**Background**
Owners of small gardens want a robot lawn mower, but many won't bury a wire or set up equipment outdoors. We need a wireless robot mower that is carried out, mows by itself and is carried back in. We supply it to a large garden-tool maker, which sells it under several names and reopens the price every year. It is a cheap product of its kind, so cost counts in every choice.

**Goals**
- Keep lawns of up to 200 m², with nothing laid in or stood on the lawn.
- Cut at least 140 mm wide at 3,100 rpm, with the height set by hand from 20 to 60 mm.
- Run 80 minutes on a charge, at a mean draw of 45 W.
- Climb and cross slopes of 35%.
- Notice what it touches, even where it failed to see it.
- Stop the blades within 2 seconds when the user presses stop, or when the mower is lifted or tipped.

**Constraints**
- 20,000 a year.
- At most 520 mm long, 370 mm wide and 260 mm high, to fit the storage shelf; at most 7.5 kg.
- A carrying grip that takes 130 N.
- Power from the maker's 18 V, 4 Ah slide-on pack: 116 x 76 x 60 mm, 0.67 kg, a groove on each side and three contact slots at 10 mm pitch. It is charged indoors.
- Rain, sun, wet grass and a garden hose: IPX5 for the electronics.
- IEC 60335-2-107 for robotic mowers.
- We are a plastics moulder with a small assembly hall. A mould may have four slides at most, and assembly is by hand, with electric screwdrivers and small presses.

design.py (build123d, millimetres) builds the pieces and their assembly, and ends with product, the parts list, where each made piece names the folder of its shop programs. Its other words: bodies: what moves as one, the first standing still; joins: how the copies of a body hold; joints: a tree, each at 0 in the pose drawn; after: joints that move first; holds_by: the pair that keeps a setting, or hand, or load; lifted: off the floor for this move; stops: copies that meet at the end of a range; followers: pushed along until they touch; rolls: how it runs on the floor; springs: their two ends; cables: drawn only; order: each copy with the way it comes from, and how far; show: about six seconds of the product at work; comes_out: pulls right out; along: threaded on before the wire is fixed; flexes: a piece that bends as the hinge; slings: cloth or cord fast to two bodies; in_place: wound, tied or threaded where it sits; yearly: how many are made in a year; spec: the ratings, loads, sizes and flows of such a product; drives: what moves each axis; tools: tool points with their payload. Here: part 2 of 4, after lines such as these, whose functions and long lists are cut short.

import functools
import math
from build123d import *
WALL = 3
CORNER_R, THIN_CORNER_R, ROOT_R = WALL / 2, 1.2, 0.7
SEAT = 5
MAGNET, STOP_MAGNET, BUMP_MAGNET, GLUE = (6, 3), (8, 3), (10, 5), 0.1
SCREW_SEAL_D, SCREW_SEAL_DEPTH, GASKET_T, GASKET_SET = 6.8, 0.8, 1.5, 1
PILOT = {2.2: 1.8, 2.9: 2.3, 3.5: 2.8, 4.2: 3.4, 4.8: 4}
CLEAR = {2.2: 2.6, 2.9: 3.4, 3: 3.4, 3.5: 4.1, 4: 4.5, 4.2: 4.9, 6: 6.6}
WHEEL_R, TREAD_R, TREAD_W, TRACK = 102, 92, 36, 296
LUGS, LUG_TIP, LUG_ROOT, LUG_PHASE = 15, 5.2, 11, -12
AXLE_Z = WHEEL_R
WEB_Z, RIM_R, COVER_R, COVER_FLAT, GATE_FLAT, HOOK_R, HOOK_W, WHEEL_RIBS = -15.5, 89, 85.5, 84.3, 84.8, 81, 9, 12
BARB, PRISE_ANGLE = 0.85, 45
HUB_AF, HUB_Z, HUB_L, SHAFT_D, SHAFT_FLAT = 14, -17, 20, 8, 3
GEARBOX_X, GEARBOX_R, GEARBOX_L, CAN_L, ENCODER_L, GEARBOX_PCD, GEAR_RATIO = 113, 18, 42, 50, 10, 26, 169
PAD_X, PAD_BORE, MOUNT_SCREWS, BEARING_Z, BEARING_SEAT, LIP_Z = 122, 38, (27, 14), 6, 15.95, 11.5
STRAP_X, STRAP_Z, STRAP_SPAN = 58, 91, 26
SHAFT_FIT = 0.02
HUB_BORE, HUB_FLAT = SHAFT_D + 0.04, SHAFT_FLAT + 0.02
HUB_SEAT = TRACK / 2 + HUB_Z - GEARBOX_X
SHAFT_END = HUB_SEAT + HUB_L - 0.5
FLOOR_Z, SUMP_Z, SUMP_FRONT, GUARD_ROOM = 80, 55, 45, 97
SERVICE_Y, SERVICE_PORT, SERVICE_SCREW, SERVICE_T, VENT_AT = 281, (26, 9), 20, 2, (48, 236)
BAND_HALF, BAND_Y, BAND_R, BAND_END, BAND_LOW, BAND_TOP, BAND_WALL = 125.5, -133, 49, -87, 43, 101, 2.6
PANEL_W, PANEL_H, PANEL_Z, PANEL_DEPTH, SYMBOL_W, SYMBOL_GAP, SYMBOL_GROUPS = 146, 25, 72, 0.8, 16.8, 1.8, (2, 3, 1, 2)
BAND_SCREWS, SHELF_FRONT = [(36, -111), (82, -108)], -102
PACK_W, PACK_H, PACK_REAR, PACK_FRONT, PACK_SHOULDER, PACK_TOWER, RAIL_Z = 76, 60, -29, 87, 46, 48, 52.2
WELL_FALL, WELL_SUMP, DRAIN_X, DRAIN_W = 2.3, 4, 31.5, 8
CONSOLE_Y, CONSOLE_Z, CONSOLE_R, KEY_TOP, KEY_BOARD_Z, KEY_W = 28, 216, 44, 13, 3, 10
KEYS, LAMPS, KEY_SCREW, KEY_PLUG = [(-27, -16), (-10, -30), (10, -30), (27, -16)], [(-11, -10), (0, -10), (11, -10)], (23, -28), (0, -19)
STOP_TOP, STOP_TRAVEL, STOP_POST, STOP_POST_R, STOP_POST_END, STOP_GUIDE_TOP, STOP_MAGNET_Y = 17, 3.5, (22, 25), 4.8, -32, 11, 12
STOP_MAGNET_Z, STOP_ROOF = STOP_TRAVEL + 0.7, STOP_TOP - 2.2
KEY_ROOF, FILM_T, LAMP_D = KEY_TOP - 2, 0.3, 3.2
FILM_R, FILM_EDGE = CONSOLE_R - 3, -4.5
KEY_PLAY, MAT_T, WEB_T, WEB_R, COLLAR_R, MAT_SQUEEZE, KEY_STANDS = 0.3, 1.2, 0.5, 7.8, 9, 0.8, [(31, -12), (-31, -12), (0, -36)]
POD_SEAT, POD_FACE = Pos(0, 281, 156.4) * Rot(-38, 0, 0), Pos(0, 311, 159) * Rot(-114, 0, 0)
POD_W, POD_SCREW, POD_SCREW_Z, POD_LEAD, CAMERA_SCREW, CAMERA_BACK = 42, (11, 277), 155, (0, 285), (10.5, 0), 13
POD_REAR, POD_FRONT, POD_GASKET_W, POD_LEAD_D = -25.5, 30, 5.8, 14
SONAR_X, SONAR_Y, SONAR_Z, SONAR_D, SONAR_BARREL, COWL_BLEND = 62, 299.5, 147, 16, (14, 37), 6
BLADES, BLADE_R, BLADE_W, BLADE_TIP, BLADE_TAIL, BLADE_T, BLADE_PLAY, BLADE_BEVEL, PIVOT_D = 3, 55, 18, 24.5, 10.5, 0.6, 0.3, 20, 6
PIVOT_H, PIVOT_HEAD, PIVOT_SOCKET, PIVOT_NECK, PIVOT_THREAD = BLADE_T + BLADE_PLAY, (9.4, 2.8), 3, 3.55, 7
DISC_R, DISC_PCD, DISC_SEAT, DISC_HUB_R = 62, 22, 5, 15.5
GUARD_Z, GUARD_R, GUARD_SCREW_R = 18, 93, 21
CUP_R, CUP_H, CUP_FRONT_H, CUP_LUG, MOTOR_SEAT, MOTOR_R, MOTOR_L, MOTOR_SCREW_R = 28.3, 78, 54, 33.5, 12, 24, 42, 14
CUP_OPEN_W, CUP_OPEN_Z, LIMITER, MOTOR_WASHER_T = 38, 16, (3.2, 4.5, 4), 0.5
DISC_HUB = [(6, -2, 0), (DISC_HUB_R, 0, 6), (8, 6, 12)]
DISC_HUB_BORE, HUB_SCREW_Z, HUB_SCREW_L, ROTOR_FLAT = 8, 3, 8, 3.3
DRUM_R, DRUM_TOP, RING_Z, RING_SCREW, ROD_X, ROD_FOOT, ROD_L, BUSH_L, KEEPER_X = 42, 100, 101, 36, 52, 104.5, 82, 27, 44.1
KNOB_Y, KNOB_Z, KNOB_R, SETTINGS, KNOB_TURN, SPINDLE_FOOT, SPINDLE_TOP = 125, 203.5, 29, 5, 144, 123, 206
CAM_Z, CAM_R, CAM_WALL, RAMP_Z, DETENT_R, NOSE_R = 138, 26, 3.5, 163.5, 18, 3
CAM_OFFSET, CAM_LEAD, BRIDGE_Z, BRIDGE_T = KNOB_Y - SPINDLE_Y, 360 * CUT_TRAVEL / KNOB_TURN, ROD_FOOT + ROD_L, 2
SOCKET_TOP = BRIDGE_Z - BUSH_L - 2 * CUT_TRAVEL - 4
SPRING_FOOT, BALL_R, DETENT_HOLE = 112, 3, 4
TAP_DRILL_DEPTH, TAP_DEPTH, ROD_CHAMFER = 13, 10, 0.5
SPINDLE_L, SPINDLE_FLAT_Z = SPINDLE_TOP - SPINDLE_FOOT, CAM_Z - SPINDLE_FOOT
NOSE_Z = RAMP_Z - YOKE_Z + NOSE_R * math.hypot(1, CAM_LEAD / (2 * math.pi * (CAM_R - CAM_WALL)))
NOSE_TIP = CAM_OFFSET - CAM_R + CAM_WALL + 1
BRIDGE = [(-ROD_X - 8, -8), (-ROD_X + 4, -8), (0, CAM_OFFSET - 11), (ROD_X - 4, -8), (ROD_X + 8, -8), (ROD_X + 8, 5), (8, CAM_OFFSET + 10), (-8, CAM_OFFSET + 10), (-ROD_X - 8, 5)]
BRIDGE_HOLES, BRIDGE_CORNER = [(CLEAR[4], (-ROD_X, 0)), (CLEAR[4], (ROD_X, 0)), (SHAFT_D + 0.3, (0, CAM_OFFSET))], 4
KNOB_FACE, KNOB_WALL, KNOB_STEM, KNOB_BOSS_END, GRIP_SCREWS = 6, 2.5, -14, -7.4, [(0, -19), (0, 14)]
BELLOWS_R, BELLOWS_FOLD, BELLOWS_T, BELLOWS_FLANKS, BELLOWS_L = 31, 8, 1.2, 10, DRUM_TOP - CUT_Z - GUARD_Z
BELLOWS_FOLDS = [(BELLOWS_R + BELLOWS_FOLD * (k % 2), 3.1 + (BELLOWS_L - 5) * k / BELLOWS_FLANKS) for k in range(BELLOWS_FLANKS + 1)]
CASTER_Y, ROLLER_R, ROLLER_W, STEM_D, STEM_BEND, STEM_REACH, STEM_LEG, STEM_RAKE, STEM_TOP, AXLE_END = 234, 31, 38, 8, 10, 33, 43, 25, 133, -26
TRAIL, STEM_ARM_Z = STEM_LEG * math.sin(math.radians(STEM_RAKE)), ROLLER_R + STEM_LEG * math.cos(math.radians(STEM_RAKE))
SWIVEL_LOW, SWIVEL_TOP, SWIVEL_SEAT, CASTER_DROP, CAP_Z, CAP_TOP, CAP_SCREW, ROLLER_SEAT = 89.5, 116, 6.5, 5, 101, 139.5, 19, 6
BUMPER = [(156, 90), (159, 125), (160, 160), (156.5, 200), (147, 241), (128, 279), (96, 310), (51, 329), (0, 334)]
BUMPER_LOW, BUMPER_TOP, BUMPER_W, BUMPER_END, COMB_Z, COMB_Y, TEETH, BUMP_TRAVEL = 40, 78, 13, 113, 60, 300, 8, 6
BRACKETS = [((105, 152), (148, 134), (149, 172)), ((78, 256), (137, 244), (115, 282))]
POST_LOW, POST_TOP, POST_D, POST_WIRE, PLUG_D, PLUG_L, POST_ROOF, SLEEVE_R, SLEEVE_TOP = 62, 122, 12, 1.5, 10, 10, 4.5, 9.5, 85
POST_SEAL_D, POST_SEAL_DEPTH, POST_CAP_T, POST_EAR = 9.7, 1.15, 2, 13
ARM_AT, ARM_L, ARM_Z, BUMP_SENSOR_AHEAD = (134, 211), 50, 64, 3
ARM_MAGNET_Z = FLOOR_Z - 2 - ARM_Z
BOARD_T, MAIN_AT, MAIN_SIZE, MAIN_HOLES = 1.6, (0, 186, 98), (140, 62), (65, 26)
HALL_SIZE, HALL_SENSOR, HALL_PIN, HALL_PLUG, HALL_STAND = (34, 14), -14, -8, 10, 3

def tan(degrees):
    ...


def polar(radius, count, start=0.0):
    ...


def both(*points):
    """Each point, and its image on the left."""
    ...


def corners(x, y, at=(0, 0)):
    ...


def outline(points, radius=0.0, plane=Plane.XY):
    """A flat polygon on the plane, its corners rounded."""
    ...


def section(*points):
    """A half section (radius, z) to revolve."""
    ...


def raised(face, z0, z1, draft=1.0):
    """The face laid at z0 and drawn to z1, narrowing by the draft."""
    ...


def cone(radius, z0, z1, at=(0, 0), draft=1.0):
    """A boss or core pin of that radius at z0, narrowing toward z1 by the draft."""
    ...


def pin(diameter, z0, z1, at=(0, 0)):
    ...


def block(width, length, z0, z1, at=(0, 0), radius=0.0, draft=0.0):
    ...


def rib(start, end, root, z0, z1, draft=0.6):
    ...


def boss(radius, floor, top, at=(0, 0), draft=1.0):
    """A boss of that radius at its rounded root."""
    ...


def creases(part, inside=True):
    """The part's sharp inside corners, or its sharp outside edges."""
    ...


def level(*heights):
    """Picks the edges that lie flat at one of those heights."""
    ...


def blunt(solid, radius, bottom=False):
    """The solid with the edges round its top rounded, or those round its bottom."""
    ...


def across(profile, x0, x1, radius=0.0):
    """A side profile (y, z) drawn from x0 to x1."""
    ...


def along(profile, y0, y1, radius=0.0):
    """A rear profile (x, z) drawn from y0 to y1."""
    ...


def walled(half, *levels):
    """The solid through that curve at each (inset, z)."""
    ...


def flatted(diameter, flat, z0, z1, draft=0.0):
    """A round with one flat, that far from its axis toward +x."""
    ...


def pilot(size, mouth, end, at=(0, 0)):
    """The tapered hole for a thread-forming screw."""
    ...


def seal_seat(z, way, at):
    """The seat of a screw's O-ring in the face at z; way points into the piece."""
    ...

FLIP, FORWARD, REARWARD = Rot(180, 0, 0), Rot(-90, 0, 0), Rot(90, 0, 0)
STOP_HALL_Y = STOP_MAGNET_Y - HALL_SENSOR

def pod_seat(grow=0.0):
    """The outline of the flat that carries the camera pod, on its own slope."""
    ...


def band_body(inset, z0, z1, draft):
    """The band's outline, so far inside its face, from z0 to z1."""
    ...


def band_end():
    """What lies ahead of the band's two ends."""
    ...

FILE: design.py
def symbols():
    """The frames and warning signs that stand in the band's sunk panel."""
    line, w = 1.1, SYMBOL_W
    left, middles = -(sum(SYMBOL_GROUPS) * w + (len(SYMBOL_GROUPS) - 1) * SYMBOL_GAP) / 2, []
    with BuildSketch() as signs:
        for count in SYMBOL_GROUPS:
            with Locations((left + count * w / 2, 0)):
                RectangleRounded(count * w, w + 0.6, 2.4)
                RectangleRounded(count * w - 2 * line, w + 0.6 - 2 * line, 2.4 - line, mode=Mode.SUBTRACT)
            for k in range(1, count):
                with Locations((left + k * w, 0)):
                    Rectangle(line, w)
            middles += [left + (k + 0.5) * w for k in range(count)]
            left += count * w + SYMBOL_GAP
        warning, manual, key, thrown, no_ride, stop, blade, distance = middles
        for x in (warning, thrown, blade):
            Polygon((x - 6.6, -6), (x + 6.6, -6), (x, 6.4), align=None)
            Polygon((x - 4.8, -4.9), (x + 4.8, -4.9), (x, 4.1), align=None, mode=Mode.SUBTRACT)
        with Locations((key, 3.2), (stop, 2.2)):
            Circle(3.8)
            Circle(3.8 - line, mode=Mode.SUBTRACT)
        with Locations((manual, 0.5)):
            Rectangle(10.7, 9.2)
            with GridLocations(4.8, 1, 2, 1):
                Rectangle(3.7, 7, mode=Mode.SUBTRACT)
        # Strokes (x, y, length, width, angle)
        strokes = [(warning, -0.2, 4.4, 1.3, 90), (warning, -3.6, 1.5, 1.3, 0), (manual, -5.5, 12.5, line, 0), (key, 3.2, 3, 1.6, 30), (key, -3.2, 7, 2.2, 0), (key, -6, 9, line, 0),
                   (thrown, -0.9, 3, line, 25), (thrown, -3.4, 5.5, line, 0), (no_ride, 2.8, 10, line, 45), (no_ride, 2.8, 10, line, -45), (no_ride, -4.2, 11.5, 3, 8),
                   (stop, 2.2, 2, 1.8, 0), (stop, -5.2, 9, 1.8, 0), (blade - 0.4, -2.4, 4.2, 2, 30), (distance - 5, -0.5, 7, 2.6, 90), (distance + 5, 0, 9.5, 2.6, 90), (distance, -1, 5, line, 0)]
        for x, y, length, width, angle in strokes:
            with Locations((x, y)):
                SlotOverall(length, width, rotation=angle)
    return signs.sketch


def make_band():
    shelf, face = SUMP_Z - BAND_WALL, Plane((0, BAND_Y, PANEL_Z), x_dir=(1, 0, 0), z_dir=(0, -1, 0))
    screws = both(*BAND_SCREWS)
    with BuildPart() as band:
        add(band_body(0, BAND_TOP, BAND_LOW, 0.6))
        fillet(band.edges().group_by(Axis.Z)[-1], 1.4)
        add([band_body(BAND_WALL - 0.3, BAND_TOP + 1, SUMP_Z, 0.9), band_body(BAND_WALL + 0.3, BAND_LOW - 1, shelf, 1)], mode=Mode.SUBTRACT)
        fillet(creases(band.part).filter_by(level(SUMP_Z)), THIN_CORNER_R)
        # The carrying grip: a front wall and cross ribs under the shelf
        add(rib((-74, SHELF_FRONT - 1.3), (74, SHELF_FRONT - 1.3), 2.4, shelf + 1, BAND_LOW + 1, 1))
        add([rib((x, BAND_Y + 2), (x, SHELF_FRONT - 1), 1.6, shelf + 1, BAND_LOW + 2, 1) for x in range(-72, 73, 24)])
        add(rib((-72, -120), (72, -120), 1.6, shelf + 1, BAND_LOW + 3, 1))
        fillet(creases(band.part).filter_by(level(shelf)), ROOT_R)
        add(band_end(), mode=Mode.SUBTRACT)
        add(band_body(BAND_WALL + 1.8, SUMP_Z + 2, shelf - 1, 0) & block(300, 40, BAND_LOW, BAND_TOP, (0, SHELF_FRONT + 20)), mode=Mode.SUBTRACT)
        add([pin(CLEAR[3.5], shelf - 1, SUMP_Z + 1, at) for at in screws], mode=Mode.SUBTRACT)
        with BuildSketch(face.offset(-PANEL_DEPTH - 0.25)):
            RectangleRounded(PANEL_W - 0.8, PANEL_H - 0.8, 4.1)
        extrude(amount=1.5, taper=-30, mode=Mode.SUBTRACT)
        add([face.offset(-PANEL_DEPTH - 0.3) * raised(sign, 0, 0.7, 22) for sign in symbols().faces()])
    return band.part


def make_service_cover():
    width, length = SERVICE_PORT
    with BuildPart() as cover:
        with BuildSketch():
            RectangleRounded(2 * SERVICE_SCREW + 12, 17, 6)
        extrude(amount=-SERVICE_T)
        add([block(width - 0.4, length - 0.4, 0, 3, radius=2.8), *(pin(6.8, 0, GASKET_SET, at) for at in both((SERVICE_SCREW, 0)))])
        add(block(width + 3, length + 3, 0.5 - SERVICE_T, -SERVICE_T - 1.2, radius=2.2) - block(width + 0.6, length + 0.6, 0, -SERVICE_T - 2, radius=1))
        add([block(width - 4, length - 4, 4, 0, radius=1, draft=1), *(pin(CLEAR[3.5], -3, 2, at) for at in both((SERVICE_SCREW, 0)))], mode=Mode.SUBTRACT)
    return cover.part


def make_service_gasket():
    width, length = SERVICE_PORT
    with BuildPart() as gasket:
        with BuildSketch():
            RectangleRounded(width + 6.6, length + 6.6, 6.2)
            RectangleRounded(width + 0.2, length + 0.2, 3, mode=Mode.SUBTRACT)
        extrude(amount=GASKET_T)
    return gasket.part

def lug(way):
    """One lug, from the middle of the tread to its edge."""
    root = LUG_ROOT / 2 + 0.3
    face = outline([(TREAD_R - 1.5, -root), (WHEEL_R, -LUG_TIP / 2), (WHEEL_R, LUG_TIP / 2), (TREAD_R - 1.5, root)])
    face = face.fillet_2d(0.9, face.vertices().group_by(Axis.X)[-1])
    return raised(face, 0, way * TREAD_W / 2, 0.6)


def hexagon(across_flats):
    return outline(polar(across_flats / math.sqrt(3), 6))


def wheel_rim():
    """The wheel's outside, with a key under each lug of the tread."""
    half = TREAD_W / 2
    with BuildPart() as rim:
        revolve(section((0, -half), (RIM_R - 0.25, -half), (RIM_R, 0), (RIM_R - 0.25, half), (0, half)))
        add([Rot(0, 0, 180 * k / LUGS) * block(3, 2.4, 0, (-1) ** k * (half - 3), (RIM_R + 0.5, 0), draft=1) for k in range(2 * LUGS)])
    return rim.part


def make_tread():
    half = TREAD_W / 2
    with BuildPart() as tread:
        revolve(section((0, -half), (TREAD_R - 0.25, -half), (TREAD_R, 0), (TREAD_R - 0.25, half), (0, half)))
        add([Rot(0, 0, 180 * k / LUGS) * lug((-1) ** k) for k in range(2 * LUGS)])
        add(wheel_rim(), mode=Mode.SUBTRACT)
    return tread.part


def make_wheel():
    half, web_top, hub_top = TREAD_W / 2, WEB_Z + WALL, HUB_Z + HUB_L
    with BuildPart() as wheel:
        add(wheel_rim())
        revolve(section((0, half), (0, hub_top), (10.6, hub_top), (10.9, web_top), (COVER_R - 0.2, web_top), (COVER_R + 0.3, half)), mode=Mode.SUBTRACT)
        add(cone(COVER_R - 0.2, -half, WEB_Z, draft=4), mode=Mode.SUBTRACT)
        # Ribs, which rise at the rim to carry the cover
        spoke = rib((10, 0), (COVER_R + 1, 0), 2.3, web_top - 1, half - 2.5) - along([(0, hub_top - 1), (COVER_R - 30, hub_top + 2), (COVER_R - 8, half - 1), (0, half)], -5, 5)
        add([Rot(0, 0, 360 * (k + 0.5) / WHEEL_RIBS) * spoke for k in range(WHEEL_RIBS)])
        add([raised(hexagon(HUB_AF + 0.1), HUB_Z + 2, hub_top + 1, 0.9), pin(22.4, WEB_Z - 1, HUB_Z + 2)], mode=Mode.SUBTRACT)
        add([Rot(0, 0, 90 * k) * block(4.5, HOOK_W + 1.2, WEB_Z - 1, web_top + 1, (HOOK_R - 2.1, 0), 0.6) for k in range(4)], mode=Mode.SUBTRACT)
    return wheel.part


def make_wheel_cover():
    top, catch = TREAD_W / 2, WEB_Z + 0.1
    with BuildPart() as cover:
        revolve(section((0, top), (COVER_R - 0.8, top), (COVER_R, top - 0.8), (COVER_R + 0.05, top - 2.5), (0, top - 2.5)))
        # A flat on its edge, between two hooks, leaves a slot to prise it off by
        add(Rot(0, 0, PRISE_ANGLE) * block(4, 40, top - 3, top + 1, (COVER_FLAT + 2, 0)), mode=Mode.SUBTRACT)
        # A shallower flat keeps the gate's vestige clear of the wheel
        add(block(4, 40, top - 3, top + 1, (GATE_FLAT + 2, 0)), mode=Mode.SUBTRACT)
        # Four hooks that snap behind the wheel's web; their catch faces slope at 45 degrees, so that some 15 N draws them out
        hook = along([(HOOK_R - 2.3, top - 2), (HOOK_R + 0.35, top - 2), (HOOK_R, catch), (HOOK_R + BARB, catch - BARB), (HOOK_R + BARB, catch - BARB - 0.3), (HOOK_R - 0.4, catch - 3.2),
                      (HOOK_R - 1.9, catch - 3.2)], -6, 6)
        hook &= block(20, HOOK_W + 0.8, top, catch - 4, (HOOK_R, 0), 0, 0.6)
        add([Rot(0, 0, 90 * k) * hook for k in range(4)])
    return cover.part


def make_wheel_hub(bore=None):
    with BuildPart() as hub:
        add(cone(11, 2, 0, draft=3))
        add(raised(hexagon(HUB_AF), 2, HUB_L, 0.9))
        add(bore or flatted(HUB_BORE, HUB_FLAT, -1, HUB_L + 1), mode=Mode.SUBTRACT)
    return hub.part


def make_motor_mount(stock=0.0):
    """stock: what is left on each side of the bearing's seat for boring."""
    pad, r, seat, screws = PAD_X - GEARBOX_X, PAD_BORE / 2, BEARING_SEAT / 2, polar(GEARBOX_PCD / 2, 4, 45)
    hub = cone(10.1, WALL, LIP_Z + 5.5, draft=0.6)
    with BuildPart() as mount:
        add(block(2 * MOUNT_SCREWS[0] + 12, 49, pad, pad + WALL, radius=12, draft=1))
        revolve(section((0, 0), (r - 0.7, 0), (r - 0.2, 0.6), (r - 0.1, pad), (r - 0.1, pad + 1), (0, pad + 1)))
        add(cone(r - 2.5, pad + WALL + 1, WALL, draft=1), mode=Mode.SUBTRACT)
        add(hub)
        # The floor runs into wall and hub by a radius, which is left out round each screw's head
        fillet(creases(mount.part).filter_by(level(WALL)), CORNER_R)
        add([cone(3.2, WALL, WALL + CORNER_R + 0.5, at, -1) - hub for at in screws], mode=Mode.SUBTRACT)
        # Seats for the 688 bearing, the 8 x 16 x 5 lip seal, the gearbox's pilot and a 40 x 2 O-ring
        revolve(section((0, -1), (7.03, -1), (7.13, BEARING_Z), (seat - stock, BEARING_Z), (seat - 0.7 * stock, LIP_Z + 5 - 0.8 * stock), (8.5, LIP_Z + 5.6), (0, LIP_Z + 5.6)), mode=Mode.SUBTRACT)
        groove = section((r - 0.1, pad), (22.3, pad), (22.3, pad + 1.5), (r - 0.1, pad + 1.5))
        revolve(groove.fillet_2d(1, groove.vertices().group_by(Axis.Z)[-1]), mode=Mode.SUBTRACT)
        add([pin(CLEAR[3], -1, WALL + 0.1, at) + seal_seat(0, 1, at) for at in screws] + [pin(CLEAR[3.5], pad - 1, pad + 4, at) for at in corners(*MOUNT_SCREWS)], mode=Mode.SUBTRACT)
    return mount.part


def strap_arch():
    """The room under the strap, along the motor."""
    r, foot = GEARBOX_R - 0.12, STRAP_Z - AXLE_Z
    return Rot(0, 90, 0) * pin(2 * r, -40, 40) + across([(-r - 1.2, foot - 12), (r + 1.2, foot - 12), (r, 0), (-r, 0)], -40, 40)


def make_motor_strap():
    r, foot = GEARBOX_R, STRAP_Z - AXLE_Z
    with BuildPart() as strap:
        with BuildSketch(Plane.YZ):
            Circle(r + 2.5)
            Polygon((-r - 3, foot), (r + 3, foot), (r + 2.5, 0), (-r - 2.5, 0), align=None)
            with Locations((0, foot + 1.5)):
                Rectangle(2 * STRAP_SPAN + 10, WALL)
        extrude(amount=8, both=True)
        add(strap_arch(), mode=Mode.SUBTRACT)
        add(block(12, 2 * STRAP_SPAN + 9.5, foot, r + 4, radius=3, draft=1), mode=Mode.INTERSECT)
        add([pin(CLEAR[3.5], foot - 1, foot + 4, (0, y)) for y in (STRAP_SPAN, -STRAP_SPAN)], mode=Mode.SUBTRACT)
    return strap.part


def make_gearmotor():
    r, can, tail = GEARBOX_R, -GEARBOX_L - CAN_L, -GEARBOX_L - CAN_L - ENCODER_L
    with BuildPart() as case:
        revolve(section((4.05, 2), (7, 2), (7, 0), (r - 0.5, 0), (r, -0.5), (r, -GEARBOX_L + 0.5), (r - 1, -GEARBOX_L), (r - 0.1, -GEARBOX_L - 1), (r - 0.1, can + 1), (r - 1, can),
                        (15, can), (15, tail + 1), (14, tail), (0, tail), (0, -10.05), (6.05, -10.05), (6.05, -5.95), (4.05, -5.95)))
        add([pin(3, -7, 1, at) for at in polar(GEARBOX_PCD / 2, 4, 45)], mode=Mode.SUBTRACT)
    return case.part


def make_gearmotor_shaft():
    r = (SHAFT_D - SHAFT_FIT) / 2
    with BuildPart() as shaft:
        revolve(section((0, -10), (6, -10), (6, -6), (r, -6), (r, SHAFT_END - 0.5), (r - 0.5, SHAFT_END), (2, SHAFT_END), (2, SHAFT_END - 12), (0, SHAFT_END - 12)))
        add(block(4, 10, HUB_SEAT, SHAFT_END + 1, (SHAFT_FLAT + 2, 0)), mode=Mode.SUBTRACT)
    return shaft.part


def stem_path():
    """The caster stem's centre line, from its top to the axle's end."""
    points = [(0, 0, STEM_TOP), (0, 0, STEM_ARM_Z), (STEM_REACH, 0, STEM_ARM_Z), (STEM_REACH, -TRAIL, ROLLER_R), (AXLE_END, -TRAIL, ROLLER_R)]
    with BuildLine() as path:
        FilletPolyline(*points, radius=STEM_BEND)
    return path.wire()


def make_caster_stem():
    with BuildPart() as stem:
        with BuildSketch(Plane.XY.offset(STEM_TOP)):
            Circle(STEM_D / 2)
        sweep(path=stem_path())
    return stem.part


def make_roller_half():
    half, r = ROLLER_W / 2, ROLLER_R
    with BuildPart() as roller:
        with BuildSketch(Plane.XZ):
            with BuildLine():
                crown = ThreePointArc((r, 0), (r - 0.6, 6), (r - 2.2, 12))
                shoulder = TangentArc(crown @ 1, (r - 10, half), tangent=crown % 1)
                Polyline(shoulder @ 1, (12, half), (11.4, half - 0.6), (11.3, ROLLER_SEAT + 7.6), (11.03, ROLLER_SEAT + 7), (10.96, ROLLER_SEAT),
                         (9, ROLLER_SEAT), (8.9, 0), (11.3, 0),
                         (11.4, ROLLER_SEAT - 2.6), (13.3, ROLLER_SEAT - 2.4), (13.9, half - 2.6), (r - 10.4, half - 2.6))
                ThreePointArc((r - 10.4, half - 2.6), (r - 6.9, 14.8), (r - 4.7, 11.2))
                ThreePointArc((r - 4.7, 11.2), (r - 3.2, 5.6), (r - 2.6, 0))
                Line((r - 2.6, 0), (r, 0))
            make_face()
        revolve()
        ribs = [rib(a, b, 1.5, half - 1, 0.3) & cone(r - 1.3, 0, half - 1, draft=0) for a, b in zip(polar(12.4, 6, 30), polar(r, 6, 30))]
        add([s & Solid.revolve(section((0, 0), (r - 1.3, 0), (r - 2, 6), (r - 3.5, 11.6), (r - 6, 15.6), (r - 10, half - 1.3), (0, half - 1.3)), 360, Axis.Z) for s in ribs])
        # A peg and a socket locate the two halves, which are welded on a hot plate
        add([cone(1.9, 0, half - 1, (0, r - 11), -0.6), cone(3.2, 0, half - 1, (0, 11 - r), -1)])
        add(cone(1.5, 0.1, -3, (0, r - 11)))
        add(cone(1.6, -1, half - 3, (0, 11 - r), 0.6), mode=Mode.SUBTRACT)
    return roller.part


def make_sensor_cap():
    top, stand = CAP_TOP - CAP_Z, (0, -HALL_SENSOR)
    with BuildPart() as cap:
        with BuildSketch():
            Circle(13.6)
            SlotCenterToCenter(2 * CAP_SCREW, 10)
            with Locations(stand):
                Circle(4.6)
        extrude(amount=2.5)
        add([cone(11.8, 0, top), cone(3.1, top + HALL_STAND, 0, stand, -1)])
        add([cone(2.2, top - 1, top + HALL_STAND, (0, stand[1] + HALL_PIN)), cone(1, top, top + HALL_STAND + 2.5, (0, stand[1] + HALL_PIN))])
        add([cone(9.7, -1, top - 2), cone(1.8, -1, top - 8, stand, 0.6), pilot(2.9, top + 4, top - 9, stand)], mode=Mode.SUBTRACT)
        add([pin(CLEAR[3.5], -1, 3, at) for at in both((CAP_SCREW, 0))], mode=Mode.SUBTRACT)
    return cap.part


def bumper_body(outer, inner, top):
    """What lies between two insets of the bumper's outline, from its lower edge to top, with draft."""
    lean, loop = (top - BUMPER_LOW) * tan(1.8), [(0, 20), (100, 30), (146, 60)] + BUMPER
    levels = [(outer, BUMPER_LOW), (outer + lean, top)] if outer else [(0, BUMPER_LOW), (lean, top - 2.5), (lean + 0.8, top - 0.7), (lean + 2.5, top)]
    return walled(loop, *levels) - walled(loop, (inner, BUMPER_LOW), (inner - lean, top))


def bumper_stations(count, first, last):
    """Frames along the bumper from its right end at even steps, from first to last, where 1 is the middle of the nose; x points outward."""
    curve = Edge.make_spline([Vector(*p) for p in BUMPER + [(-x, y) for x, y in BUMPER[-2::-1]]])
    shares = [(first + (last - first) * k / (count - 1)) / 2 for k in range(count)]
    return [Pos(curve @ t) * Rot(0, 0, math.degrees(math.atan2((curve % t).Y, (curve % t).X)) - 90) for t in shares]


def bracket_outline(post, a, b):
    """A bracket's four corners: two in the wall, and two beside the spring's sleeve."""
    p, a, b = Vector(*post), Vector(*a), Vector(*b)
    side = (p - (a + b) / 2).normalized().cross(Vector(0, 0, SLEEVE_R - 0.5))
    return [a, b, p + side, p - side]


def cap_frames():
    """Under each post, right and left: the frame of its cap, whose ear points along the bracket."""
    angles = [(post, math.degrees(math.atan2((a[1] + b[1]) / 2 - post[1], (a[0] + b[0]) / 2 - post[0]))) for post, a, b in BRACKETS]
    return [Pos(side * x, y, BUMPER_LOW) * Rot(0, 0, angle if side > 0 else 180 - angle) for (x, y), angle in angles for side in (1, -1)]


def comb_room():
    """What is left open under the bumper's toothed front."""
    return raised(outline([(-112, COMB_Y + 12), (-80, COMB_Y - 22), (80, COMB_Y - 22), (112, COMB_Y + 12), (112, 360), (-112, 360)]), BUMPER_LOW - 1, COMB_Z, 4)


def bracket_cells(post, corner, ear):
    """The room under a bracket, between its two webs, the spring's sleeve and the boss for the cap's screw."""
    (a, b, c, d), low, roof = corner, BUMPER_LOW, POST_LOW - 4.5
    with BuildPart() as cells:
        add(raised(Face(outline(corner).outer_wire().offset_2d(-2.4, kind=Kind.INTERSECTION)), low - 0.01, roof))
        add([rib((a + b) / 2, Vector(*post), 2, POST_LOW, low + 1), rib((a + d) / 2 + (a - d) * 0.1, (b + c) / 2 + (b - c) * 0.1, 2, POST_LOW, low + 1),
             cone(SLEEVE_R + 0.3, POST_LOW, low - 1, post)], mode=Mode.SUBTRACT)
        fillet(creases(cells.part, False).filter_by(level(low - 0.01, low + 1), reverse=True), 1)
        add(boss(3.1, roof, low - 1, ear, 0.6), mode=Mode.SUBTRACT)
    return cells.part


def make_bumper():
    low, ends = BUMPER_LOW, lambda d: across([(BUMPER_END + d, BUMPER_LOW), (BUMPER_END + 10 + d, BUMPER_TOP + 1), (400, BUMPER_TOP + 1), (400, BUMPER_LOW)], -200, 200)
    mirrored = lambda solids: solids + [s.mirror(Plane.YZ) for s in solids]
    brackets, sleeves, hollow = [], [], []
    for (post, a, b), cap in zip(BRACKETS, cap_frames()[::2]):
        corner, ear = bracket_outline(post, a, b), tuple((cap * Pos(POST_EAR, 0)).position)[:2]
        brackets += [raised(outline(corner), low, POST_LOW - 2)]
        sleeves += [cone(SLEEVE_R, SLEEVE_TOP, low, post, -0.6)]
        hollow += [*bracket_cells(post, corner, ear).solids(), pilot(2.9, low - 1, POST_LOW - 4.5, ear)]
        # The spring's sleeve, and under its floor the room for the screw's head
        seat = blunt(cone(SLEEVE_R - 1.7, SLEEVE_TOP + 1, POST_LOW, post, 0.6), 1, bottom=True)
        hollow += [blunt(cone(SLEEVE_R - 2, low - 1, POST_LOW - WALL, post), ROOT_R) + pin(CLEAR[6], POST_LOW - WALL - 1, POST_LOW + 1, post) + seat]
    # Tabs for the magnet arms
    x, y = ARM_AT
    tab = block(20, 15, low, ARM_Z, (x + 2.5, y), 1.5, 1)
    hollow += [blunt(block(11.5, 10.4, low - 1, ARM_Z - 2.6, (x + 0.5, y), 1.7, 1), 1) + pin(CLEAR[3.5], ARM_Z - 4, ARM_Z + 1, ARM_AT)]
    # Ribs across the hollow section, and the teeth that comb the grass, each of which runs up into it
    webs, stations = [at * rib((-BUMPER_W, 0), (0, 0), 2, BUMPER_TOP, low + 3) for at in bumper_stations(7, 0.17, 0.62)], bumper_stations(TEETH, 0.745, 1.255)
    slab = block(60, 3, BUMPER_TOP, low, draft=0.6)
    blade = [(2 - BUMPER_W, COMB_Z + 2), (1.6 - BUMPER_W, COMB_Z), (2 - BUMPER_W, low + 2), (-4, low + 2), (1.5, low + 8), (4, COMB_Z), (-1.8, COMB_Z), (-1.9, COMB_Z + 2)]
    fin = [(-2, COMB_Z), (4, COMB_Z), (3.4, BUMPER_TOP - 6), (-2.5, BUMPER_TOP - 1.5)]
    tooth = (along(blade, -2, 2) & slab) + (along(fin, -2, 2) & block(60, 2.6, COMB_Z, BUMPER_TOP, draft=1))
    with BuildPart() as channel:
        add(bumper_body(2.5, BUMPER_W - 2.5, BUMPER_TOP - 2.5) & ends(2.6))
        fillet(channel.edges().filter_by(level(low), reverse=True), THIN_CORNER_R)
        add(mirrored(webs) + [at * (slab & block(60, 4, low + 3, BUMPER_TOP)) for at in stations], mode=Mode.SUBTRACT)
        fillet(creases(channel.part, False).filter_by(level(low, low + 3), reverse=True), ROOT_R)
    with BuildPart() as bumper:
        add(bumper_body(0, BUMPER_W, BUMPER_TOP) & ends(0))
        # Its inner top edge, which lies under the tub
        fillet(bumper.edges().filter_by(level(BUMPER_TOP)).sort_by(SortBy.LENGTH)[-2], THIN_CORNER_R + 2.5)
        add(mirrored(brackets))
        fillet(creases(bumper.part), THIN_CORNER_R)
        add(mirrored(sleeves))
        fillet(creases(bumper.part).filter_by(level(POST_LOW - 2)), 1)
        add(mirrored([tab]))
        add([channel.part, comb_room()], mode=Mode.SUBTRACT)
        add(mirrored(hollow), mode=Mode.SUBTRACT)
        add([at * tooth for at in stations])
    return bumper.part


def make_post_cap():
    """It keeps grass out of a bracket, and the spring's screw in it."""
    r, t = SLEEVE_R, POST_CAP_T
    with BuildPart() as cap:
        with BuildSketch():
            Circle(r)
            with Locations((POST_EAR / 2, 0)):
                SlotCenterToCenter(POST_EAR, 7.4)
        extrude(amount=-t)
        # A spigot in the bracket's bore, and a dished middle
        add(cone(r - 2.25, 0, 4.5, draft=3))
        revolve(section((0, -t - 1), (5.6, -t - 1), (5.4, 0.5), (0, 2.7)), mode=Mode.SUBTRACT)
        add(pin(CLEAR[2.9], -t - 1, 1, (POST_EAR, 0)), mode=Mode.SUBTRACT)
    return cap.part


def make_post_spring():
    with BuildPart() as spring:
        add(sleeve(POST_D - 2 * POST_WIRE, POST_D, POST_TOP - POST_LOW))
        add([pin(PLUG_D, z, z + PLUG_L) for z in (0, POST_TOP - POST_LOW - PLUG_L)], mode=Mode.SUBTRACT)
    return spring.part


def make_magnet_arm():
    tip, (magnet_d, magnet_h), width = (-ARM_L, 0), BUMP_MAGNET, 15
    with BuildPart() as arm:
        with BuildSketch():
            with Locations((-ARM_L / 2 - 1, 0)):
                SlotCenterToCenter(ARM_L - 2, width)
            with Locations((-1, 0)):
                RectangleRounded(15, 19, 1.5)
        extrude(amount=2.5)
        add([cone(3.6, 2, 11), cone(magnet_d / 2 + 2.1, 2, ARM_MAGNET_Z, tip), rib((-ARM_L + 6, 0), (-3, 0), 1.8, 2, 8)])
        # A rim stiffens its underside
        with BuildSketch():
            with Locations((-ARM_L + 16, 0)):
                SlotCenterToCenter(32, width)
                SlotCenterToCenter(32, width - 3, mode=Mode.SUBTRACT)
        extrude(amount=-2)
        # Two cheeks straddle the bumper's tab
        add([rib((-8, y), (6, y), 2, 0.1, -3, 1) for y in (8.4, -8.4)])
        add([pin(PILOT[3.5], -1, 9), pin(magnet_d + GLUE, ARM_MAGNET_Z - magnet_h, ARM_MAGNET_Z + 1, tip), cone(magnet_d / 2 - 0.6, ARM_MAGNET_Z, 2.5, tip)], mode=Mode.SUBTRACT)
    return arm.part


def blade_outline():
    w = BLADE_W / 2
    return [(-BLADE_TAIL, -w + 5), (-BLADE_TAIL + 6, -w), (BLADE_TIP, -w), (BLADE_TIP, w), (-BLADE_TAIL + 6, w), (-BLADE_TAIL, w - 5)]


def make_blade():
    w, run = BLADE_W / 2, BLADE_T / tan(BLADE_BEVEL)
    with BuildPart() as blade:
        extrude(outline(blade_outline(), 0.6), BLADE_T)
        Hole(PIVOT_D / 2 + 0.1)
        # Both long edges are ground
        add(across([(-w, 0), (w, 0), (w - run, BLADE_T), (run - w, BLADE_T)], -BLADE_TAIL - 1, BLADE_TIP + 1), mode=Mode.INTERSECT)
    return blade.part


def make_blade_screw():
    r, head = PIVOT_HEAD[0] / 2, PIVOT_HEAD[1]
    with BuildPart() as screw:
        revolve(section((0, -head), (r - 1, -head), (r, 1 - head), (r, 0), (PIVOT_D / 2, 0), (PIVOT_D / 2, PIVOT_H), (PIVOT_NECK / 2, PIVOT_H),
                        (PIVOT_NECK / 2, PIVOT_H + 0.8), (2, PIVOT_H + 0.8), (2, PIVOT_H + PIVOT_THREAD), (0, PIVOT_H + PIVOT_THREAD)))
        add(raised(hexagon(PIVOT_SOCKET), -head, 2 - head, 0), mode=Mode.SUBTRACT)
    return screw.part

def make_disc():
    under, pivots = PIVOT_H, polar(BLADE_R, BLADES, 90)
    with BuildPart() as disc:
        revolve(section((6.05, DISC_SEAT - 2.5), (28, DISC_SEAT - 2.5), (38, under), (DISC_R - 1, under), (DISC_R, under + 1), (DISC_R + 0.1, under + 6), (DISC_R - 2.2, under + 6),
                        (DISC_R - 2.3, under + 2.5), (38, under + 2.5), (28, DISC_SEAT), (6.05, DISC_SEAT)))
        add([cone(5.1, under + 1, under + 9, at) for at in pivots] + [cone(DISC_HUB_R + 3.2, DISC_SEAT - 1, DISC_SEAT + 2.5) - cone(DISC_HUB_R + 1.2, DISC_SEAT + 3, DISC_SEAT - 2)])
        add([rib(a, b, 1.6, DISC_SEAT - 2, DISC_SEAT + 1.6) for a, b in zip(polar(DISC_HUB_R + 2, 6, 30), polar(BLADE_R - 4, 6, 30))])
        add([pin(5, under - 1, under + 10, at) for at in pivots] + [pin(CLEAR[4], 0, DISC_SEAT + 1, at) for at in polar(DISC_PCD / 2, 3, 30)], mode=Mode.SUBTRACT)
    return disc.part


def make_disc_hub():
    (spigot, low, _), (flange, _, shoulder), (boss, _, top) = DISC_HUB
    bore = DISC_HUB_BORE / 2
    with BuildPart() as hub:
        revolve(section((bore, low), (spigot - 0.4, low), (spigot, low + 0.4), (spigot, 0), (flange - 0.4, 0), (flange, 0.4), (flange, shoulder - 0.4), (flange - 0.4, shoulder),
                        (boss, shoulder), (boss, top - 0.4), (boss - 0.4, top), (bore + 0.4, top), (bore, top - 0.4)))
        with PolarLocations(DISC_PCD / 2, 3, 30):
            Hole(2)
        add(Pos(0, 0, HUB_SCREW_Z) * FORWARD * pin(4, 0, flange + 1), mode=Mode.SUBTRACT)
    return hub.part


def make_guard():
    r = GUARD_R
    with BuildPart() as guard:
        # Its rim runs all round, 3 below the blades, to keep toes and hands out
        revolve(section((DISC_HUB_R + 1, 0), (r - 19, 0), (r - 4, -9), (r - 2, -18.5), (r, -19), (r, -21), (r - 4.1, -21), (r - 6.2, -10.5), (r - 19.7, -2.5), (DISC_HUB_R + 1, -2.5)))
        add([pin(CLEAR[3.5], -3, 1, at) for at in polar(GUARD_SCREW_R, 3, 90)], mode=Mode.SUBTRACT)
    return guard.part


def cup_openings():
    """What is cut down of the cup's wall: in front and behind for the air, and beside that to pass under the cam."""
    x = CUP_OPEN_W / 2
    return across([(7, CUP_FRONT_H), (80, CUP_FRONT_H), (80, CUP_H + 1), (5.5, CUP_H + 1)], -80, 80) + along([(-x, CUP_OPEN_Z), (x, CUP_OPEN_Z), (x + 3, CUP_H + 9), (-x - 3, CUP_H + 9)], -80, 80, 5)


def make_motor_cup():
    lean, motor_screws, guard_screws = CUP_H * tan(0.65), polar(MOTOR_SCREW_R, 3, 30), polar(GUARD_SCREW_R, 3, 90)
    with BuildPart() as cup:
        revolve(section((0, 0), (24.6, 0), (24.7, 1), (CUP_R, 1), (CUP_R + lean, CUP_H), (CUP_R + lean - 2.4, CUP_H), (CUP_R - 2.4, 3.4), (10.6, 3.4), (10.4, MOTOR_SEAT), (0, MOTOR_SEAT)))
        add([cone(5.9, 3, MOTOR_SEAT, at) for at in motor_screws])
        fillet(creases(cup.part).filter_by(level(3.4)), THIN_CORNER_R)
        add([boss(3.6, 3.4, 10, at) for at in guard_screws] + [rib(a, b, 2, 3, 9) for a, b in zip(guard_screws, polar(CUP_R - 1, 3, 90))])
        for side in (1, -1):
            add(block(10.2, 8, CUP_H, CUP_H - 11, (side * (CUP_LUG - 1.1), 0), 2.5, 1))
        # Seats for the 8 x 16 x 5 lip seal and the motor's pilot
        revolve(section((0, -1), (8.6, -0.2), (7.975, 0.5), (7.975, 5.5), (5, 5.5), (5, 8), (8.05, 8), (8.05, MOTOR_SEAT + 1), (0, MOTOR_SEAT + 1)), mode=Mode.SUBTRACT)
        fillet(creases(cup.part).filter_by(level(8)), THIN_CORNER_R)
        add([cone(3.85, -1, MOTOR_SEAT - LIMITER[2], at) + pin(LIMITER[1] + 0.2, 0, MOTOR_SEAT + 1, at) + seal_seat(MOTOR_SEAT, -1, at) for at in motor_screws], mode=Mode.SUBTRACT)
        add([pin(PILOT[3.5], -1, 8, at) for at in guard_screws] + [pin(PILOT[3.5], CUP_H - 9, CUP_H + 1, at) for at in both((CUP_LUG, 0))] + [cup_openings()], mode=Mode.SUBTRACT)
    return cup.part


def make_cutter_motor():
    with BuildPart() as motor:
        revolve(section((4.05, -2), (8, -2), (8, 0), (MOTOR_R - 0.5, 0), (MOTOR_R, 0.5), (MOTOR_R, MOTOR_L - 8), (MOTOR_R - 0.6, MOTOR_L - 7.5), (MOTOR_R - 0.6, MOTOR_L - 1), (MOTOR_R - 1.6, MOTOR_L),
                        (0, MOTOR_L), (0, MOTOR_L - 4), (4.05, MOTOR_L - 4), (4.05, MOTOR_L - 9), (13.5, MOTOR_L - 9), (13.5, 8), (4.05, 8)))
        add([pin(3, -1, 6, at) for at in polar(MOTOR_SCREW_R, 3, 30)], mode=Mode.SUBTRACT)
    return motor.part


def make_cutter_rotor():
    hub, r = DISC_SEAT - GUARD_Z - MOTOR_SEAT, DISC_HUB_BORE / 2 - 0.01
    with BuildPart() as rotor:
        revolve(section((0, hub - 2), (r - 0.5, hub - 2), (r, hub - 1.5), (r, 8.1), (13, 8.1), (13, MOTOR_L - 9.1), (r, MOTOR_L - 9.1), (r, MOTOR_L - 4.1), (0, MOTOR_L - 4.1)))
        add(block(10, 2, hub + HUB_SCREW_Z - 2.3, hub + HUB_SCREW_Z + 2.3, (0, ROTOR_FLAT + 1)), mode=Mode.SUBTRACT)
    return rotor.part


def make_bellows():
    """40 Shore A: at the lowest cut it pulls with under 2 N against the carriage's 7 N."""
    r, t, folds = BELLOWS_R, BELLOWS_T, BELLOWS_FOLDS
    with BuildPart() as bellows:
        revolve(section((24.9, 0), (r + 2, 0), *((x + 2, z) for x, z in folds), (r + 2, BELLOWS_L), (DRUM_R + 2.5, BELLOWS_L), (DRUM_R + 2.5, BELLOWS_L + t), (r, BELLOWS_L + t),
                        *folds[::-1], (r, t), (24.9, t)))
    return bellows.part


def make_guide_ring():
    foot, socket, rods, post = ROD_FOOT - RING_Z, SOCKET_TOP - RING_Z, both((ROD_X, 0)), (0, CAM_OFFSET + DETENT_R)
    step, step_top, spindle = SPINDLE_FOOT - RING_Z, SPINDLE_FOOT - RING_Z + 11, (0, CAM_OFFSET)
    with BuildPart() as ring:
        with BuildSketch():
            Circle(DRUM_R + 5)
            SlotCenterToCenter(2 * ROD_X, 17)
            for angle in (45, -45):
                SlotCenterToCenter(2 * RING_SCREW * math.sqrt(2), 11, rotation=angle)
            with Locations((0, post[1] / 2)):
                SlotCenterToCenter(post[1], 15, rotation=90)
        extrude(amount=WALL)
        add(cone(DRUM_R + 3, 2, 9) - cone(DRUM_R + 1, 10, 1))
        add([cone(7.2, 2, socket, at) for at in rods] + [cone(6.8, 2, step_top, spindle), cone(5.2, CAM_Z - 1 - RING_Z, 2, post, -0.6)])
        # Two webs box the post, which is the knob's end stop, to the spindle's boss
        add([rib((x, CAM_OFFSET + 4), (x, post[1] - 1), 2.2, 2, step_top - 2) for x in (3.7, -3.7)])
        add(pin(2 * BELLOWS_R - 1.4, -1, WALL + 1), mode=Mode.SUBTRACT)
        # Sockets for the rods, wide enough for the yoke to set their distance; seats of the cam's spindle and the detent
        rod = SHAFT_D / 2 + 0.02
        socket_bore = Solid.revolve(section((0, foot), (rod + 0.23, foot), (rod + 0.34, socket - 0.6), (rod + 0.9, socket), (0, socket)), 360, Axis.Z)
        add([Pos(*at) * socket_bore for at in rods], mode=Mode.SUBTRACT)
        add(cone(rod + 0.05, step, step_top, spindle, -0.6) + cone(rod + 0.75, step_top + 0.01, step_top - 0.7, spindle, 45), mode=Mode.SUBTRACT)
        add([cone(3.06, SPRING_FOOT - RING_Z, CAM_Z - RING_Z, post, -0.55), cone(3.2, -1, SPRING_FOOT - RING_Z - 2.5, post), cone(4.2, -1, step - 2.5, spindle)], mode=Mode.SUBTRACT)
        add([pin(CLEAR[4], -1, socket, at) for at in rods] + [pin(CLEAR[3.5], -1, WALL + 1, at) for at in corners(RING_SCREW, RING_SCREW)], mode=Mode.SUBTRACT)
    return ring.part


def tapped_end(z, way):
    """The M4 hole in the end of a rod, with its drill's point."""
    return Solid.revolve(section((0, z), (2, z), (2, z + way * TAP_DEPTH), (1.65, z + way * TAP_DEPTH), (1.65, z + way * TAP_DRILL_DEPTH), (0, z + way * (TAP_DRILL_DEPTH + 1))), 360, Axis.Z)


def make_guide_rod():
    with BuildPart() as rod:
        Cylinder(SHAFT_D / 2, ROD_L, align=(Align.CENTER, Align.CENTER, Align.MIN))
        chamfer(rod.edges().filter_by(GeomType.CIRCLE), ROD_CHAMFER)
        add([tapped_end(0, 1), tapped_end(ROD_L, -1)], mode=Mode.SUBTRACT)
    return rod.part


def make_cam_spindle():
    with BuildPart() as spindle:
        Cylinder(SHAFT_D / 2, SPINDLE_L, align=(Align.CENTER, Align.CENTER, Align.MIN))
        chamfer(spindle.edges().filter_by(GeomType.CIRCLE), ROD_CHAMFER)
        add(block(4, 10, SPINDLE_FLAT_Z, SPINDLE_L + 1, (SHAFT_FLAT + 2, 0)), mode=Mode.SUBTRACT)
    return spindle.part


def sector(radius, first, last, z0, z1, draft=0.0):
    return raised(outline([(0, 0)] + [polar(radius, 1, first + (last - first) * k / 4)[0] for k in range(5)]), z0, z1, draft)


def make_cam():
    span, top = KNOB_TURN + 12, BRIDGE_Z - 0.3 - CAM_Z
    low = RAMP_Z - CAM_Z - CAM_LEAD * (span + 6) / 360
    with BuildPart() as cam:
        revolve(section((CAM_R - CAM_WALL, 1), (CAM_R, 1), (CAM_R - 0.5, top + 1), (CAM_R - CAM_WALL + 0.5, top + 1)))
        # The ramp: a right-hand helix, so that turning clockwise raises the cut
        start = Rot(0, 0, -90 - span - 6) * Pos(0, 0, low)
        helix = Edge.make_helix(CAM_LEAD, CAM_LEAD * (2 * span + 12) / 360, CAM_R - 2)
        add(start * Solid.sweep(section((CAM_R - 6, 0), (CAM_R + 2, 0), (CAM_R + 2, CAM_LEAD - 1), (CAM_R - 6, CAM_LEAD - 1)), Wire([helix]), is_frenet=True), mode=Mode.SUBTRACT)
        add(sector(2 * CAM_R, 90 - (180 - span), 90 + (180 - span), top + 3, 0, 0.6), mode=Mode.SUBTRACT)
        add([cone(CAM_R + 0.5, 0, 2.5), cone(6.6, 2, top, draft=0.6)])
        add([rib(a, b, 1.8, 2, 9) for a, b in zip(polar(5, SETTINGS, 54), polar(CAM_R - CAM_WALL - 2, SETTINGS, 54))])
        # A rib underneath meets the detent's post at both ends of the turn
        half = 180 - KNOB_TURN - math.degrees(math.asin(5.2 / (DETENT_R - 0.3)))
        add((cone(DETENT_R + 0.6, 0.1, -4.5) - cone(DETENT_R - 1.8, -5, 1)) & sector(CAM_R, -90 - half, -90 + half, 0.1, -5, 0.6))
        add([pin(DETENT_HOLE, -0.01, 3, at) for at in polar(DETENT_R, SETTINGS, 90)], mode=Mode.SUBTRACT)
        add(flatted(SHAFT_D, SHAFT_FLAT, -1, top + 1), mode=Mode.SUBTRACT)
    return cam.part


def make_yoke():
    with BuildPart() as yoke:
        add(block(2 * ROD_X, 14.4, 0, 13, draft=1))
        add([cone(7.7, 0, BUSH_L, at) for at in both((ROD_X, 0))] + [block(14, 14.2, 0, NOSE_Z + NOSE_R + 1.5, radius=1.5, draft=1)])
        # The nose that rests on the cam's ramp
        add(Pos(0, 0, NOSE_Z) * FORWARD * pin(2 * NOSE_R, 5, NOSE_TIP))
        pockets = [block(ROD_X - 16, 9.6, 14, WALL, (side * ROD_X / 2, 0), CORNER_R, 1) for side in (1, -1)] + [block(9, 9.4, NOSE_Z + NOSE_R + 2, WALL, radius=2, draft=1)]
        add([blunt(pocket, 1, bottom=True) for pocket in pockets], mode=Mode.SUBTRACT)
        # Each rod runs in the narrow end of a tapered bore below and in an 8 x 10 plain bush above, which a screw's head keeps in its seat
        add([cone(3.5, BUSH_L, 2, at, -0.6) for at in both((KEEPER_X, 0))])
        land, seat = SHAFT_D / 2 + 0.1, BUSH_L - SEAT
        bore = Solid.revolve(section((0, 0), (land + 0.4, 0), (land, 0.4), (4.4, seat), (4.98, seat), (5.03, BUSH_L - 0.3), (5.2, BUSH_L), (0, BUSH_L)), 360, Axis.Z)
        add([Pos(*at) * bore for at in both((ROD_X, 0))] + [pilot(3.5, BUSH_L + 1, WALL, at) for at in both((KEEPER_X, 0))], mode=Mode.SUBTRACT)
        add([pin(CLEAR[3.5], -1, WALL + 1, at) for at in both((CUP_LUG, 0))], mode=Mode.SUBTRACT)
    return yoke.part


def make_bridge():
    with BuildPart() as bridge:
        extrude(outline(BRIDGE, BRIDGE_CORNER), BRIDGE_T)
        for diameter, at in BRIDGE_HOLES:
            with Locations(at):
                Hole(diameter / 2)
    return bridge.part


def make_knob():
    seat = KNOB_FACE - KNOB_WALL
    with BuildPart() as knob:
        revolve(section((0, KNOB_FACE), (KNOB_R - 1.5, KNOB_FACE), (KNOB_R - 0.1, KNOB_FACE - 1.4), (KNOB_R, 0.6), (KNOB_R - 2, 0.6), (KNOB_R - 2.1, seat), (11.1, seat), (11, 0.1),
                        (9.4, 0.1), (9.3, seat), (8.07, seat), (7.9, KNOB_STEM + 1), (7, KNOB_STEM), (0, KNOB_STEM)))
        # The socket for the spindle; its flat is relieved in the middle and bears at both edges
        add([flatted(SHAFT_D + 0.4, SHAFT_FLAT + 0.2, KNOB_STEM - 1, seat + 0.6, 0.55), block(4, 2.4, KNOB_STEM - 1, seat + 0.6, (SHAFT_FLAT + 0.6, 0), 0.6, 0.55),
             cone(5.2, KNOB_STEM, KNOB_STEM + 1.2, draft=45)], mode=Mode.SUBTRACT)
        # A ramp up to the flat turns the knob into line as the housing closes
        add(cone(SHAFT_D / 2 + 0.2, KNOB_STEM - 1, 0, draft=0.55) & along([(0, KNOB_STEM), (SHAFT_FLAT + 1.5, KNOB_STEM), (SHAFT_FLAT, KNOB_STEM + 6), (0, KNOB_STEM + 6)], -5, 5), mode=Mode.SUBTRACT)
        add([pin(CLEAR[2.9], 0, KNOB_FACE + 1, at) for at in GRIP_SCREWS], mode=Mode.SUBTRACT)
    return knob.part


def teardrop(inset):
    with BuildSketch() as drop:
        with Locations((0, -13)):
            Circle(12.5 - inset)
        with Locations((0, 22)):
            Circle(5 - inset)
        lean = math.degrees(math.asin(7.5 / 35))
        tail, nose = polar(12.5 - inset, 1, lean)[0], polar(5 - inset, 1, lean)[0]
        Polygon((tail[0], tail[1] - 13), (nose[0], nose[1] + 22), (-nose[0], nose[1] + 22), (-tail[0], tail[1] - 13), align=None)
    return drop.face()


def make_knob_grip():
    with BuildPart() as grip:
        add(raised(teardrop(0), 0, 14, 5))
        fillet(grip.edges().group_by(Axis.Z)[-1], 2.5)
        add(blunt(raised(teardrop(2), 0, 12, 5), 1), mode=Mode.SUBTRACT)
        # Two screw bosses on cross webs carry the hand's torque
        add([boss(3.03, 12, 0, at, 0.6) for at in GRIP_SCREWS])
        add([rib((-14, y), (14, y), width, 12.5, 0.4) & raised(teardrop(1), 0, 13, 5) for (_, y), width in zip(GRIP_SCREWS, (1.4, 3.6))])
        add([pilot(2.9, -1, 12, at) for at in GRIP_SCREWS], mode=Mode.SUBTRACT)
    return grip.part

def half_moon(radius, edge, corner=2.0):
    """The part of a circle that lies beyond y = edge, ahead if edge is positive."""
    with BuildSketch() as moon:
        Circle(radius)
        with Locations((0, edge - math.copysign(radius, edge))):
            Rectangle(3 * radius, 2 * radius, mode=Mode.SUBTRACT)
        fillet(moon.vertices().filter_by(lambda v: abs(v.Y - edge) < 0.01), corner)
    return moon.face()


def make_stop_button():
    with BuildPart() as button:
        add(raised(half_moon(CONSOLE_R, 1.5, 3), STOP_TRAVEL, STOP_TOP, 3))
        fillet(button.edges().group_by(Axis.Z)[-1], 1.8)
        add(blunt(raised(half_moon(CONSOLE_R - 2.2, 3.7, 1.8), STOP_TRAVEL, STOP_ROOF, 3), 1.1), mode=Mode.SUBTRACT)
        magnet = (0, STOP_MAGNET_Y)
        # Two posts run with silicone grease in guides 43 long, so that it slides when pressed at any corner
        add([cone(STOP_POST_R, STOP_POST_END, STOP_ROOF + 1, at, -0.55) for at in both(STOP_POST)] + [cone(STOP_MAGNET[0] / 2 + 1.7, STOP_MAGNET_Z, STOP_ROOF + 1, magnet, -1)])
        fillet(creases(button.part), ROOT_R)
        # A ring seats the spring
        add(cone(6.5, STOP_ROOF + 1, STOP_ROOF - 2, (0, STOP_HALL_Y)) - cone(5.25, STOP_ROOF - 4, STOP_ROOF + 2, (0, STOP_HALL_Y)))
        add([cone(PILOT[4.8] / 2 + 0.1, STOP_POST_END - 1, STOP_ROOF, at, 0.55) for at in both(STOP_POST)], mode=Mode.SUBTRACT)
        add([pin(STOP_MAGNET[0] + GLUE, STOP_MAGNET_Z - 1, STOP_MAGNET_Z + STOP_MAGNET[1], magnet), cone(STOP_MAGNET[0] / 2 - 0.4, STOP_MAGNET_Z, STOP_ROOF, magnet)], mode=Mode.SUBTRACT)
    return button.part


def make_key_housing():
    with BuildPart() as housing:
        add(raised(half_moon(CONSOLE_R, -2, 3), GASKET_SET, KEY_TOP, 3))
        fillet(housing.edges().group_by(Axis.Z)[-1], 1)
        add(blunt(raised(half_moon(CONSOLE_R - 2, -4, 1.7), GASKET_SET, KEY_ROOF, 3), 1), mode=Mode.SUBTRACT)
        add([cone(3, KEY_BOARD_Z + BOARD_T, KEY_ROOF + 1, at, -1) for at in both(KEY_SCREW)])
        add([pin(PILOT[2.9], 0, KEY_ROOF + 0.6, at) for at in both(KEY_SCREW)], mode=Mode.SUBTRACT)
        add([block(KEY_W, KEY_W, KEY_ROOF - 1, KEY_TOP + 1, at, 2) for at in KEYS] + [pin(LAMP_D, KEY_ROOF - 1, KEY_TOP + 1, at) for at in LAMPS], mode=Mode.SUBTRACT)
    return housing.part


def make_key_gasket():
    with BuildPart() as gasket:
        extrude(half_moon(CONSOLE_R + 0.6, -1.4, 3.6), GASKET_T, dir=(0, 0, 1))
        extrude(half_moon(CONSOLE_R - 2.6, -4.6, 1), GASKET_T, dir=(0, 0, 1), mode=Mode.SUBTRACT)
    return gasket.part


def make_key_film():
    with BuildPart() as film:
        extrude(half_moon(FILM_R, FILM_EDGE), FILM_T, dir=(0, 0, 1))
        add([block(KEY_W + 0.8, KEY_W + 0.8, -1, 1, at, 2.4) for at in KEYS] + [pin(LAMP_D + 0.6, -1, 1, at) for at in LAMPS], mode=Mode.SUBTRACT)
    return film.part


def make_key_mat():
    """Each key stands free in its window on a thin web; the collar round the web is clamped between roof and board, and its bead is the seal."""
    key, bead, foot = KEY_W - 2 * KEY_PLAY, MAT_SQUEEZE / 2, KEY_BOARD_Z + BOARD_T - KEY_ROOF - MAT_SQUEEZE / 2
    with BuildPart() as mat:
        with BuildSketch():
            add(half_moon(CONSOLE_R - 3.2, -5.5))
            with Locations(*both(KEY_SCREW)):
                Circle(3.4, mode=Mode.SUBTRACT)
        extrude(amount=-MAT_T, dir=(0, 0, 1))
        add([pin(2 * WEB_R, WEB_T - MAT_T, 1, at) for at in KEYS], mode=Mode.SUBTRACT)
        collar = section((WEB_R, foot), (COLLAR_R, foot), (COLLAR_R, 0), (COLLAR_R - 0.3, bead), (WEB_R + 0.3, bead), (WEB_R, 0))
        add([Pos(*at) * Solid.revolve(collar, 360, Axis.Z) for at in KEYS])
        add([block(key, key, -MAT_T, 3, at, 2 - KEY_PLAY) for at in KEYS] + [pin(LAMP_D + 0.3, 0, 2.5, at) for at in LAMPS])
    return mat.part


def pod_body(depth):
    """The camera pod before it is cut to its seat and its face, or what lies so far inside it."""
    side = outline([(256, 120), (262.5, 173.5), (299, 186), (326, 173), (326, 120)])
    side = Face(side.outer_wire().offset_2d(-depth, kind=Kind.INTERSECTION)) if depth else side
    x = POD_W / 2 + 1 - depth
    with BuildPart() as body:
        extrude(Plane.YZ * side, 40, both=True)
        add(along([(-x, 115), (x, 115), (x - 75 * tan(4), 190), (75 * tan(4) - x, 190)], 240, 340), mode=Mode.INTERSECT)
        fillet([e for e in body.edges() if e.center().Z > 140 and e.center().Y < 320], 5.5 - depth)
    return body.part


def pod_trim():
    """What lies under the pod's seat, and ahead of its face."""
    return [POD_SEAT * block(100, 200, GASKET_SET, -80), POD_FACE * block(100, 200, 0, 60)]


def make_camera_pod():
    with BuildPart() as pod:
        add(pod_body(0))
        add(pod_body(2.2), mode=Mode.SUBTRACT)
        add([cone(3, POD_SCREW_Z, POD_SCREW_Z + 35, at, -1) - pilot(2.9, POD_SCREW_Z - 1, POD_SCREW_Z + 40, at) & pod_body(1.1) for at in both(POD_SCREW)])
        add(pod_trim(), mode=Mode.SUBTRACT)
    return pod.part


def pod_face(depth):
    """The outline of the pod's open face, so far inside it, in the face's own frame."""
    slab = POD_FACE.inverse() * (pod_body(depth) - POD_SEAT * block(100, 200, GASKET_SET + depth, -80)) & block(100, 200, 0, -1)
    return slab.faces().sort_by(Axis.Z)[-1]


def make_camera_window():
    with BuildPart() as window:
        extrude(pod_face(0), 2, dir=(0, 0, 1))
        # Its lower edge lies flat on the gasket
        sill = pod_face(0).edges().sort_by(Axis.Y)[-1]
        y, lean = sill.center().Y, 2 * tan(90 + POD_FACE.orientation.X - POD_SEAT.orientation.X)
        add(across([(y, 0), (y + lean, 2), (y, 2)], -sill.length / 2, sill.length / 2))
        # A hood round the lens, and two bosses for the camera
        add([cone(8.5, 1, 3.5, draft=8) - cone(7, 4, 2, draft=8)] + [cone(2.4, 0.1, -CAMERA_BACK, at) for at in both(CAMERA_SCREW)])
        add([pilot(2.2, -CAMERA_BACK - 1, -1, at) for at in both(CAMERA_SCREW)], mode=Mode.SUBTRACT)
    return window.part


def make_camera():
    with BuildPart() as camera:
        add(block(2 * CAMERA_SCREW[0] + 6, 16, 0, -BOARD_T, radius=2))
        add([block(13, 13, 0, 5), pin(12, 5, 9), pin(14, 9, CAMERA_BACK - 0.5), block(9, 4, -BOARD_T, -BOARD_T - 3)])
        add([pin(CLEAR[2.2], -2, 1, at) for at in both(CAMERA_SCREW)], mode=Mode.SUBTRACT)
    return camera.part


def make_pod_gasket():
    """A frame under the whole foot of pod and window."""
    with BuildPart() as gasket:
        extrude(pod_seat(), GASKET_T)
        extrude(pod_seat(-POD_GASKET_W), GASKET_T, mode=Mode.SUBTRACT)
    return gasket.part


def make_sonar_sleeve():
    r = SONAR_D / 2
    with BuildPart() as sleeve:
        revolve(section((r - 0.1, 1.5), (r + 3.2, 1.5), (r + 4, 0.7), (r + 4, 0), (r + 2.35, 0), (r + 2.3, -12), (r + 1.7, -12.6), (SONAR_BARREL[0] / 2, -12.6), (SONAR_BARREL[0] / 2, -11), (r - 0.1, -11)))
    return sleeve.part


def make_sonar():
    """The transducer's can, and behind it the potted barrel with its driver and receiver."""
    barrel, length = SONAR_BARREL[0] / 2, SONAR_BARREL[1]
    with BuildPart() as sonar:
        revolve(section((0, 1.2), (SONAR_D / 2 - 0.5, 1.2), (SONAR_D / 2, 0.7), (SONAR_D / 2, -11), (barrel, -11), (barrel, 1 - length), (barrel - 1, -length), (0, -length)))
    return sonar.part


def well_outline(grow, depth=0.0):
    """The inside of the battery well at that depth, grown all round; drawn with the pack's height along y."""
    draft = depth * tan(0.6)
    x, low, top = PACK_W / 2 + 2 + grow - draft, depth * tan(WELL_FALL) - WELL_SUMP - grow, PACK_H + 4.4 + grow - draft
    return outline([(-x, low), (x, low), (x, top), (-x, top)], 3 + grow)


def well_body(grow, *depths):
    return Solid.make_loft([Pos(0, 0, -depth) * well_outline(grow, depth).outer_wire() for depth in depths], ruled=True)
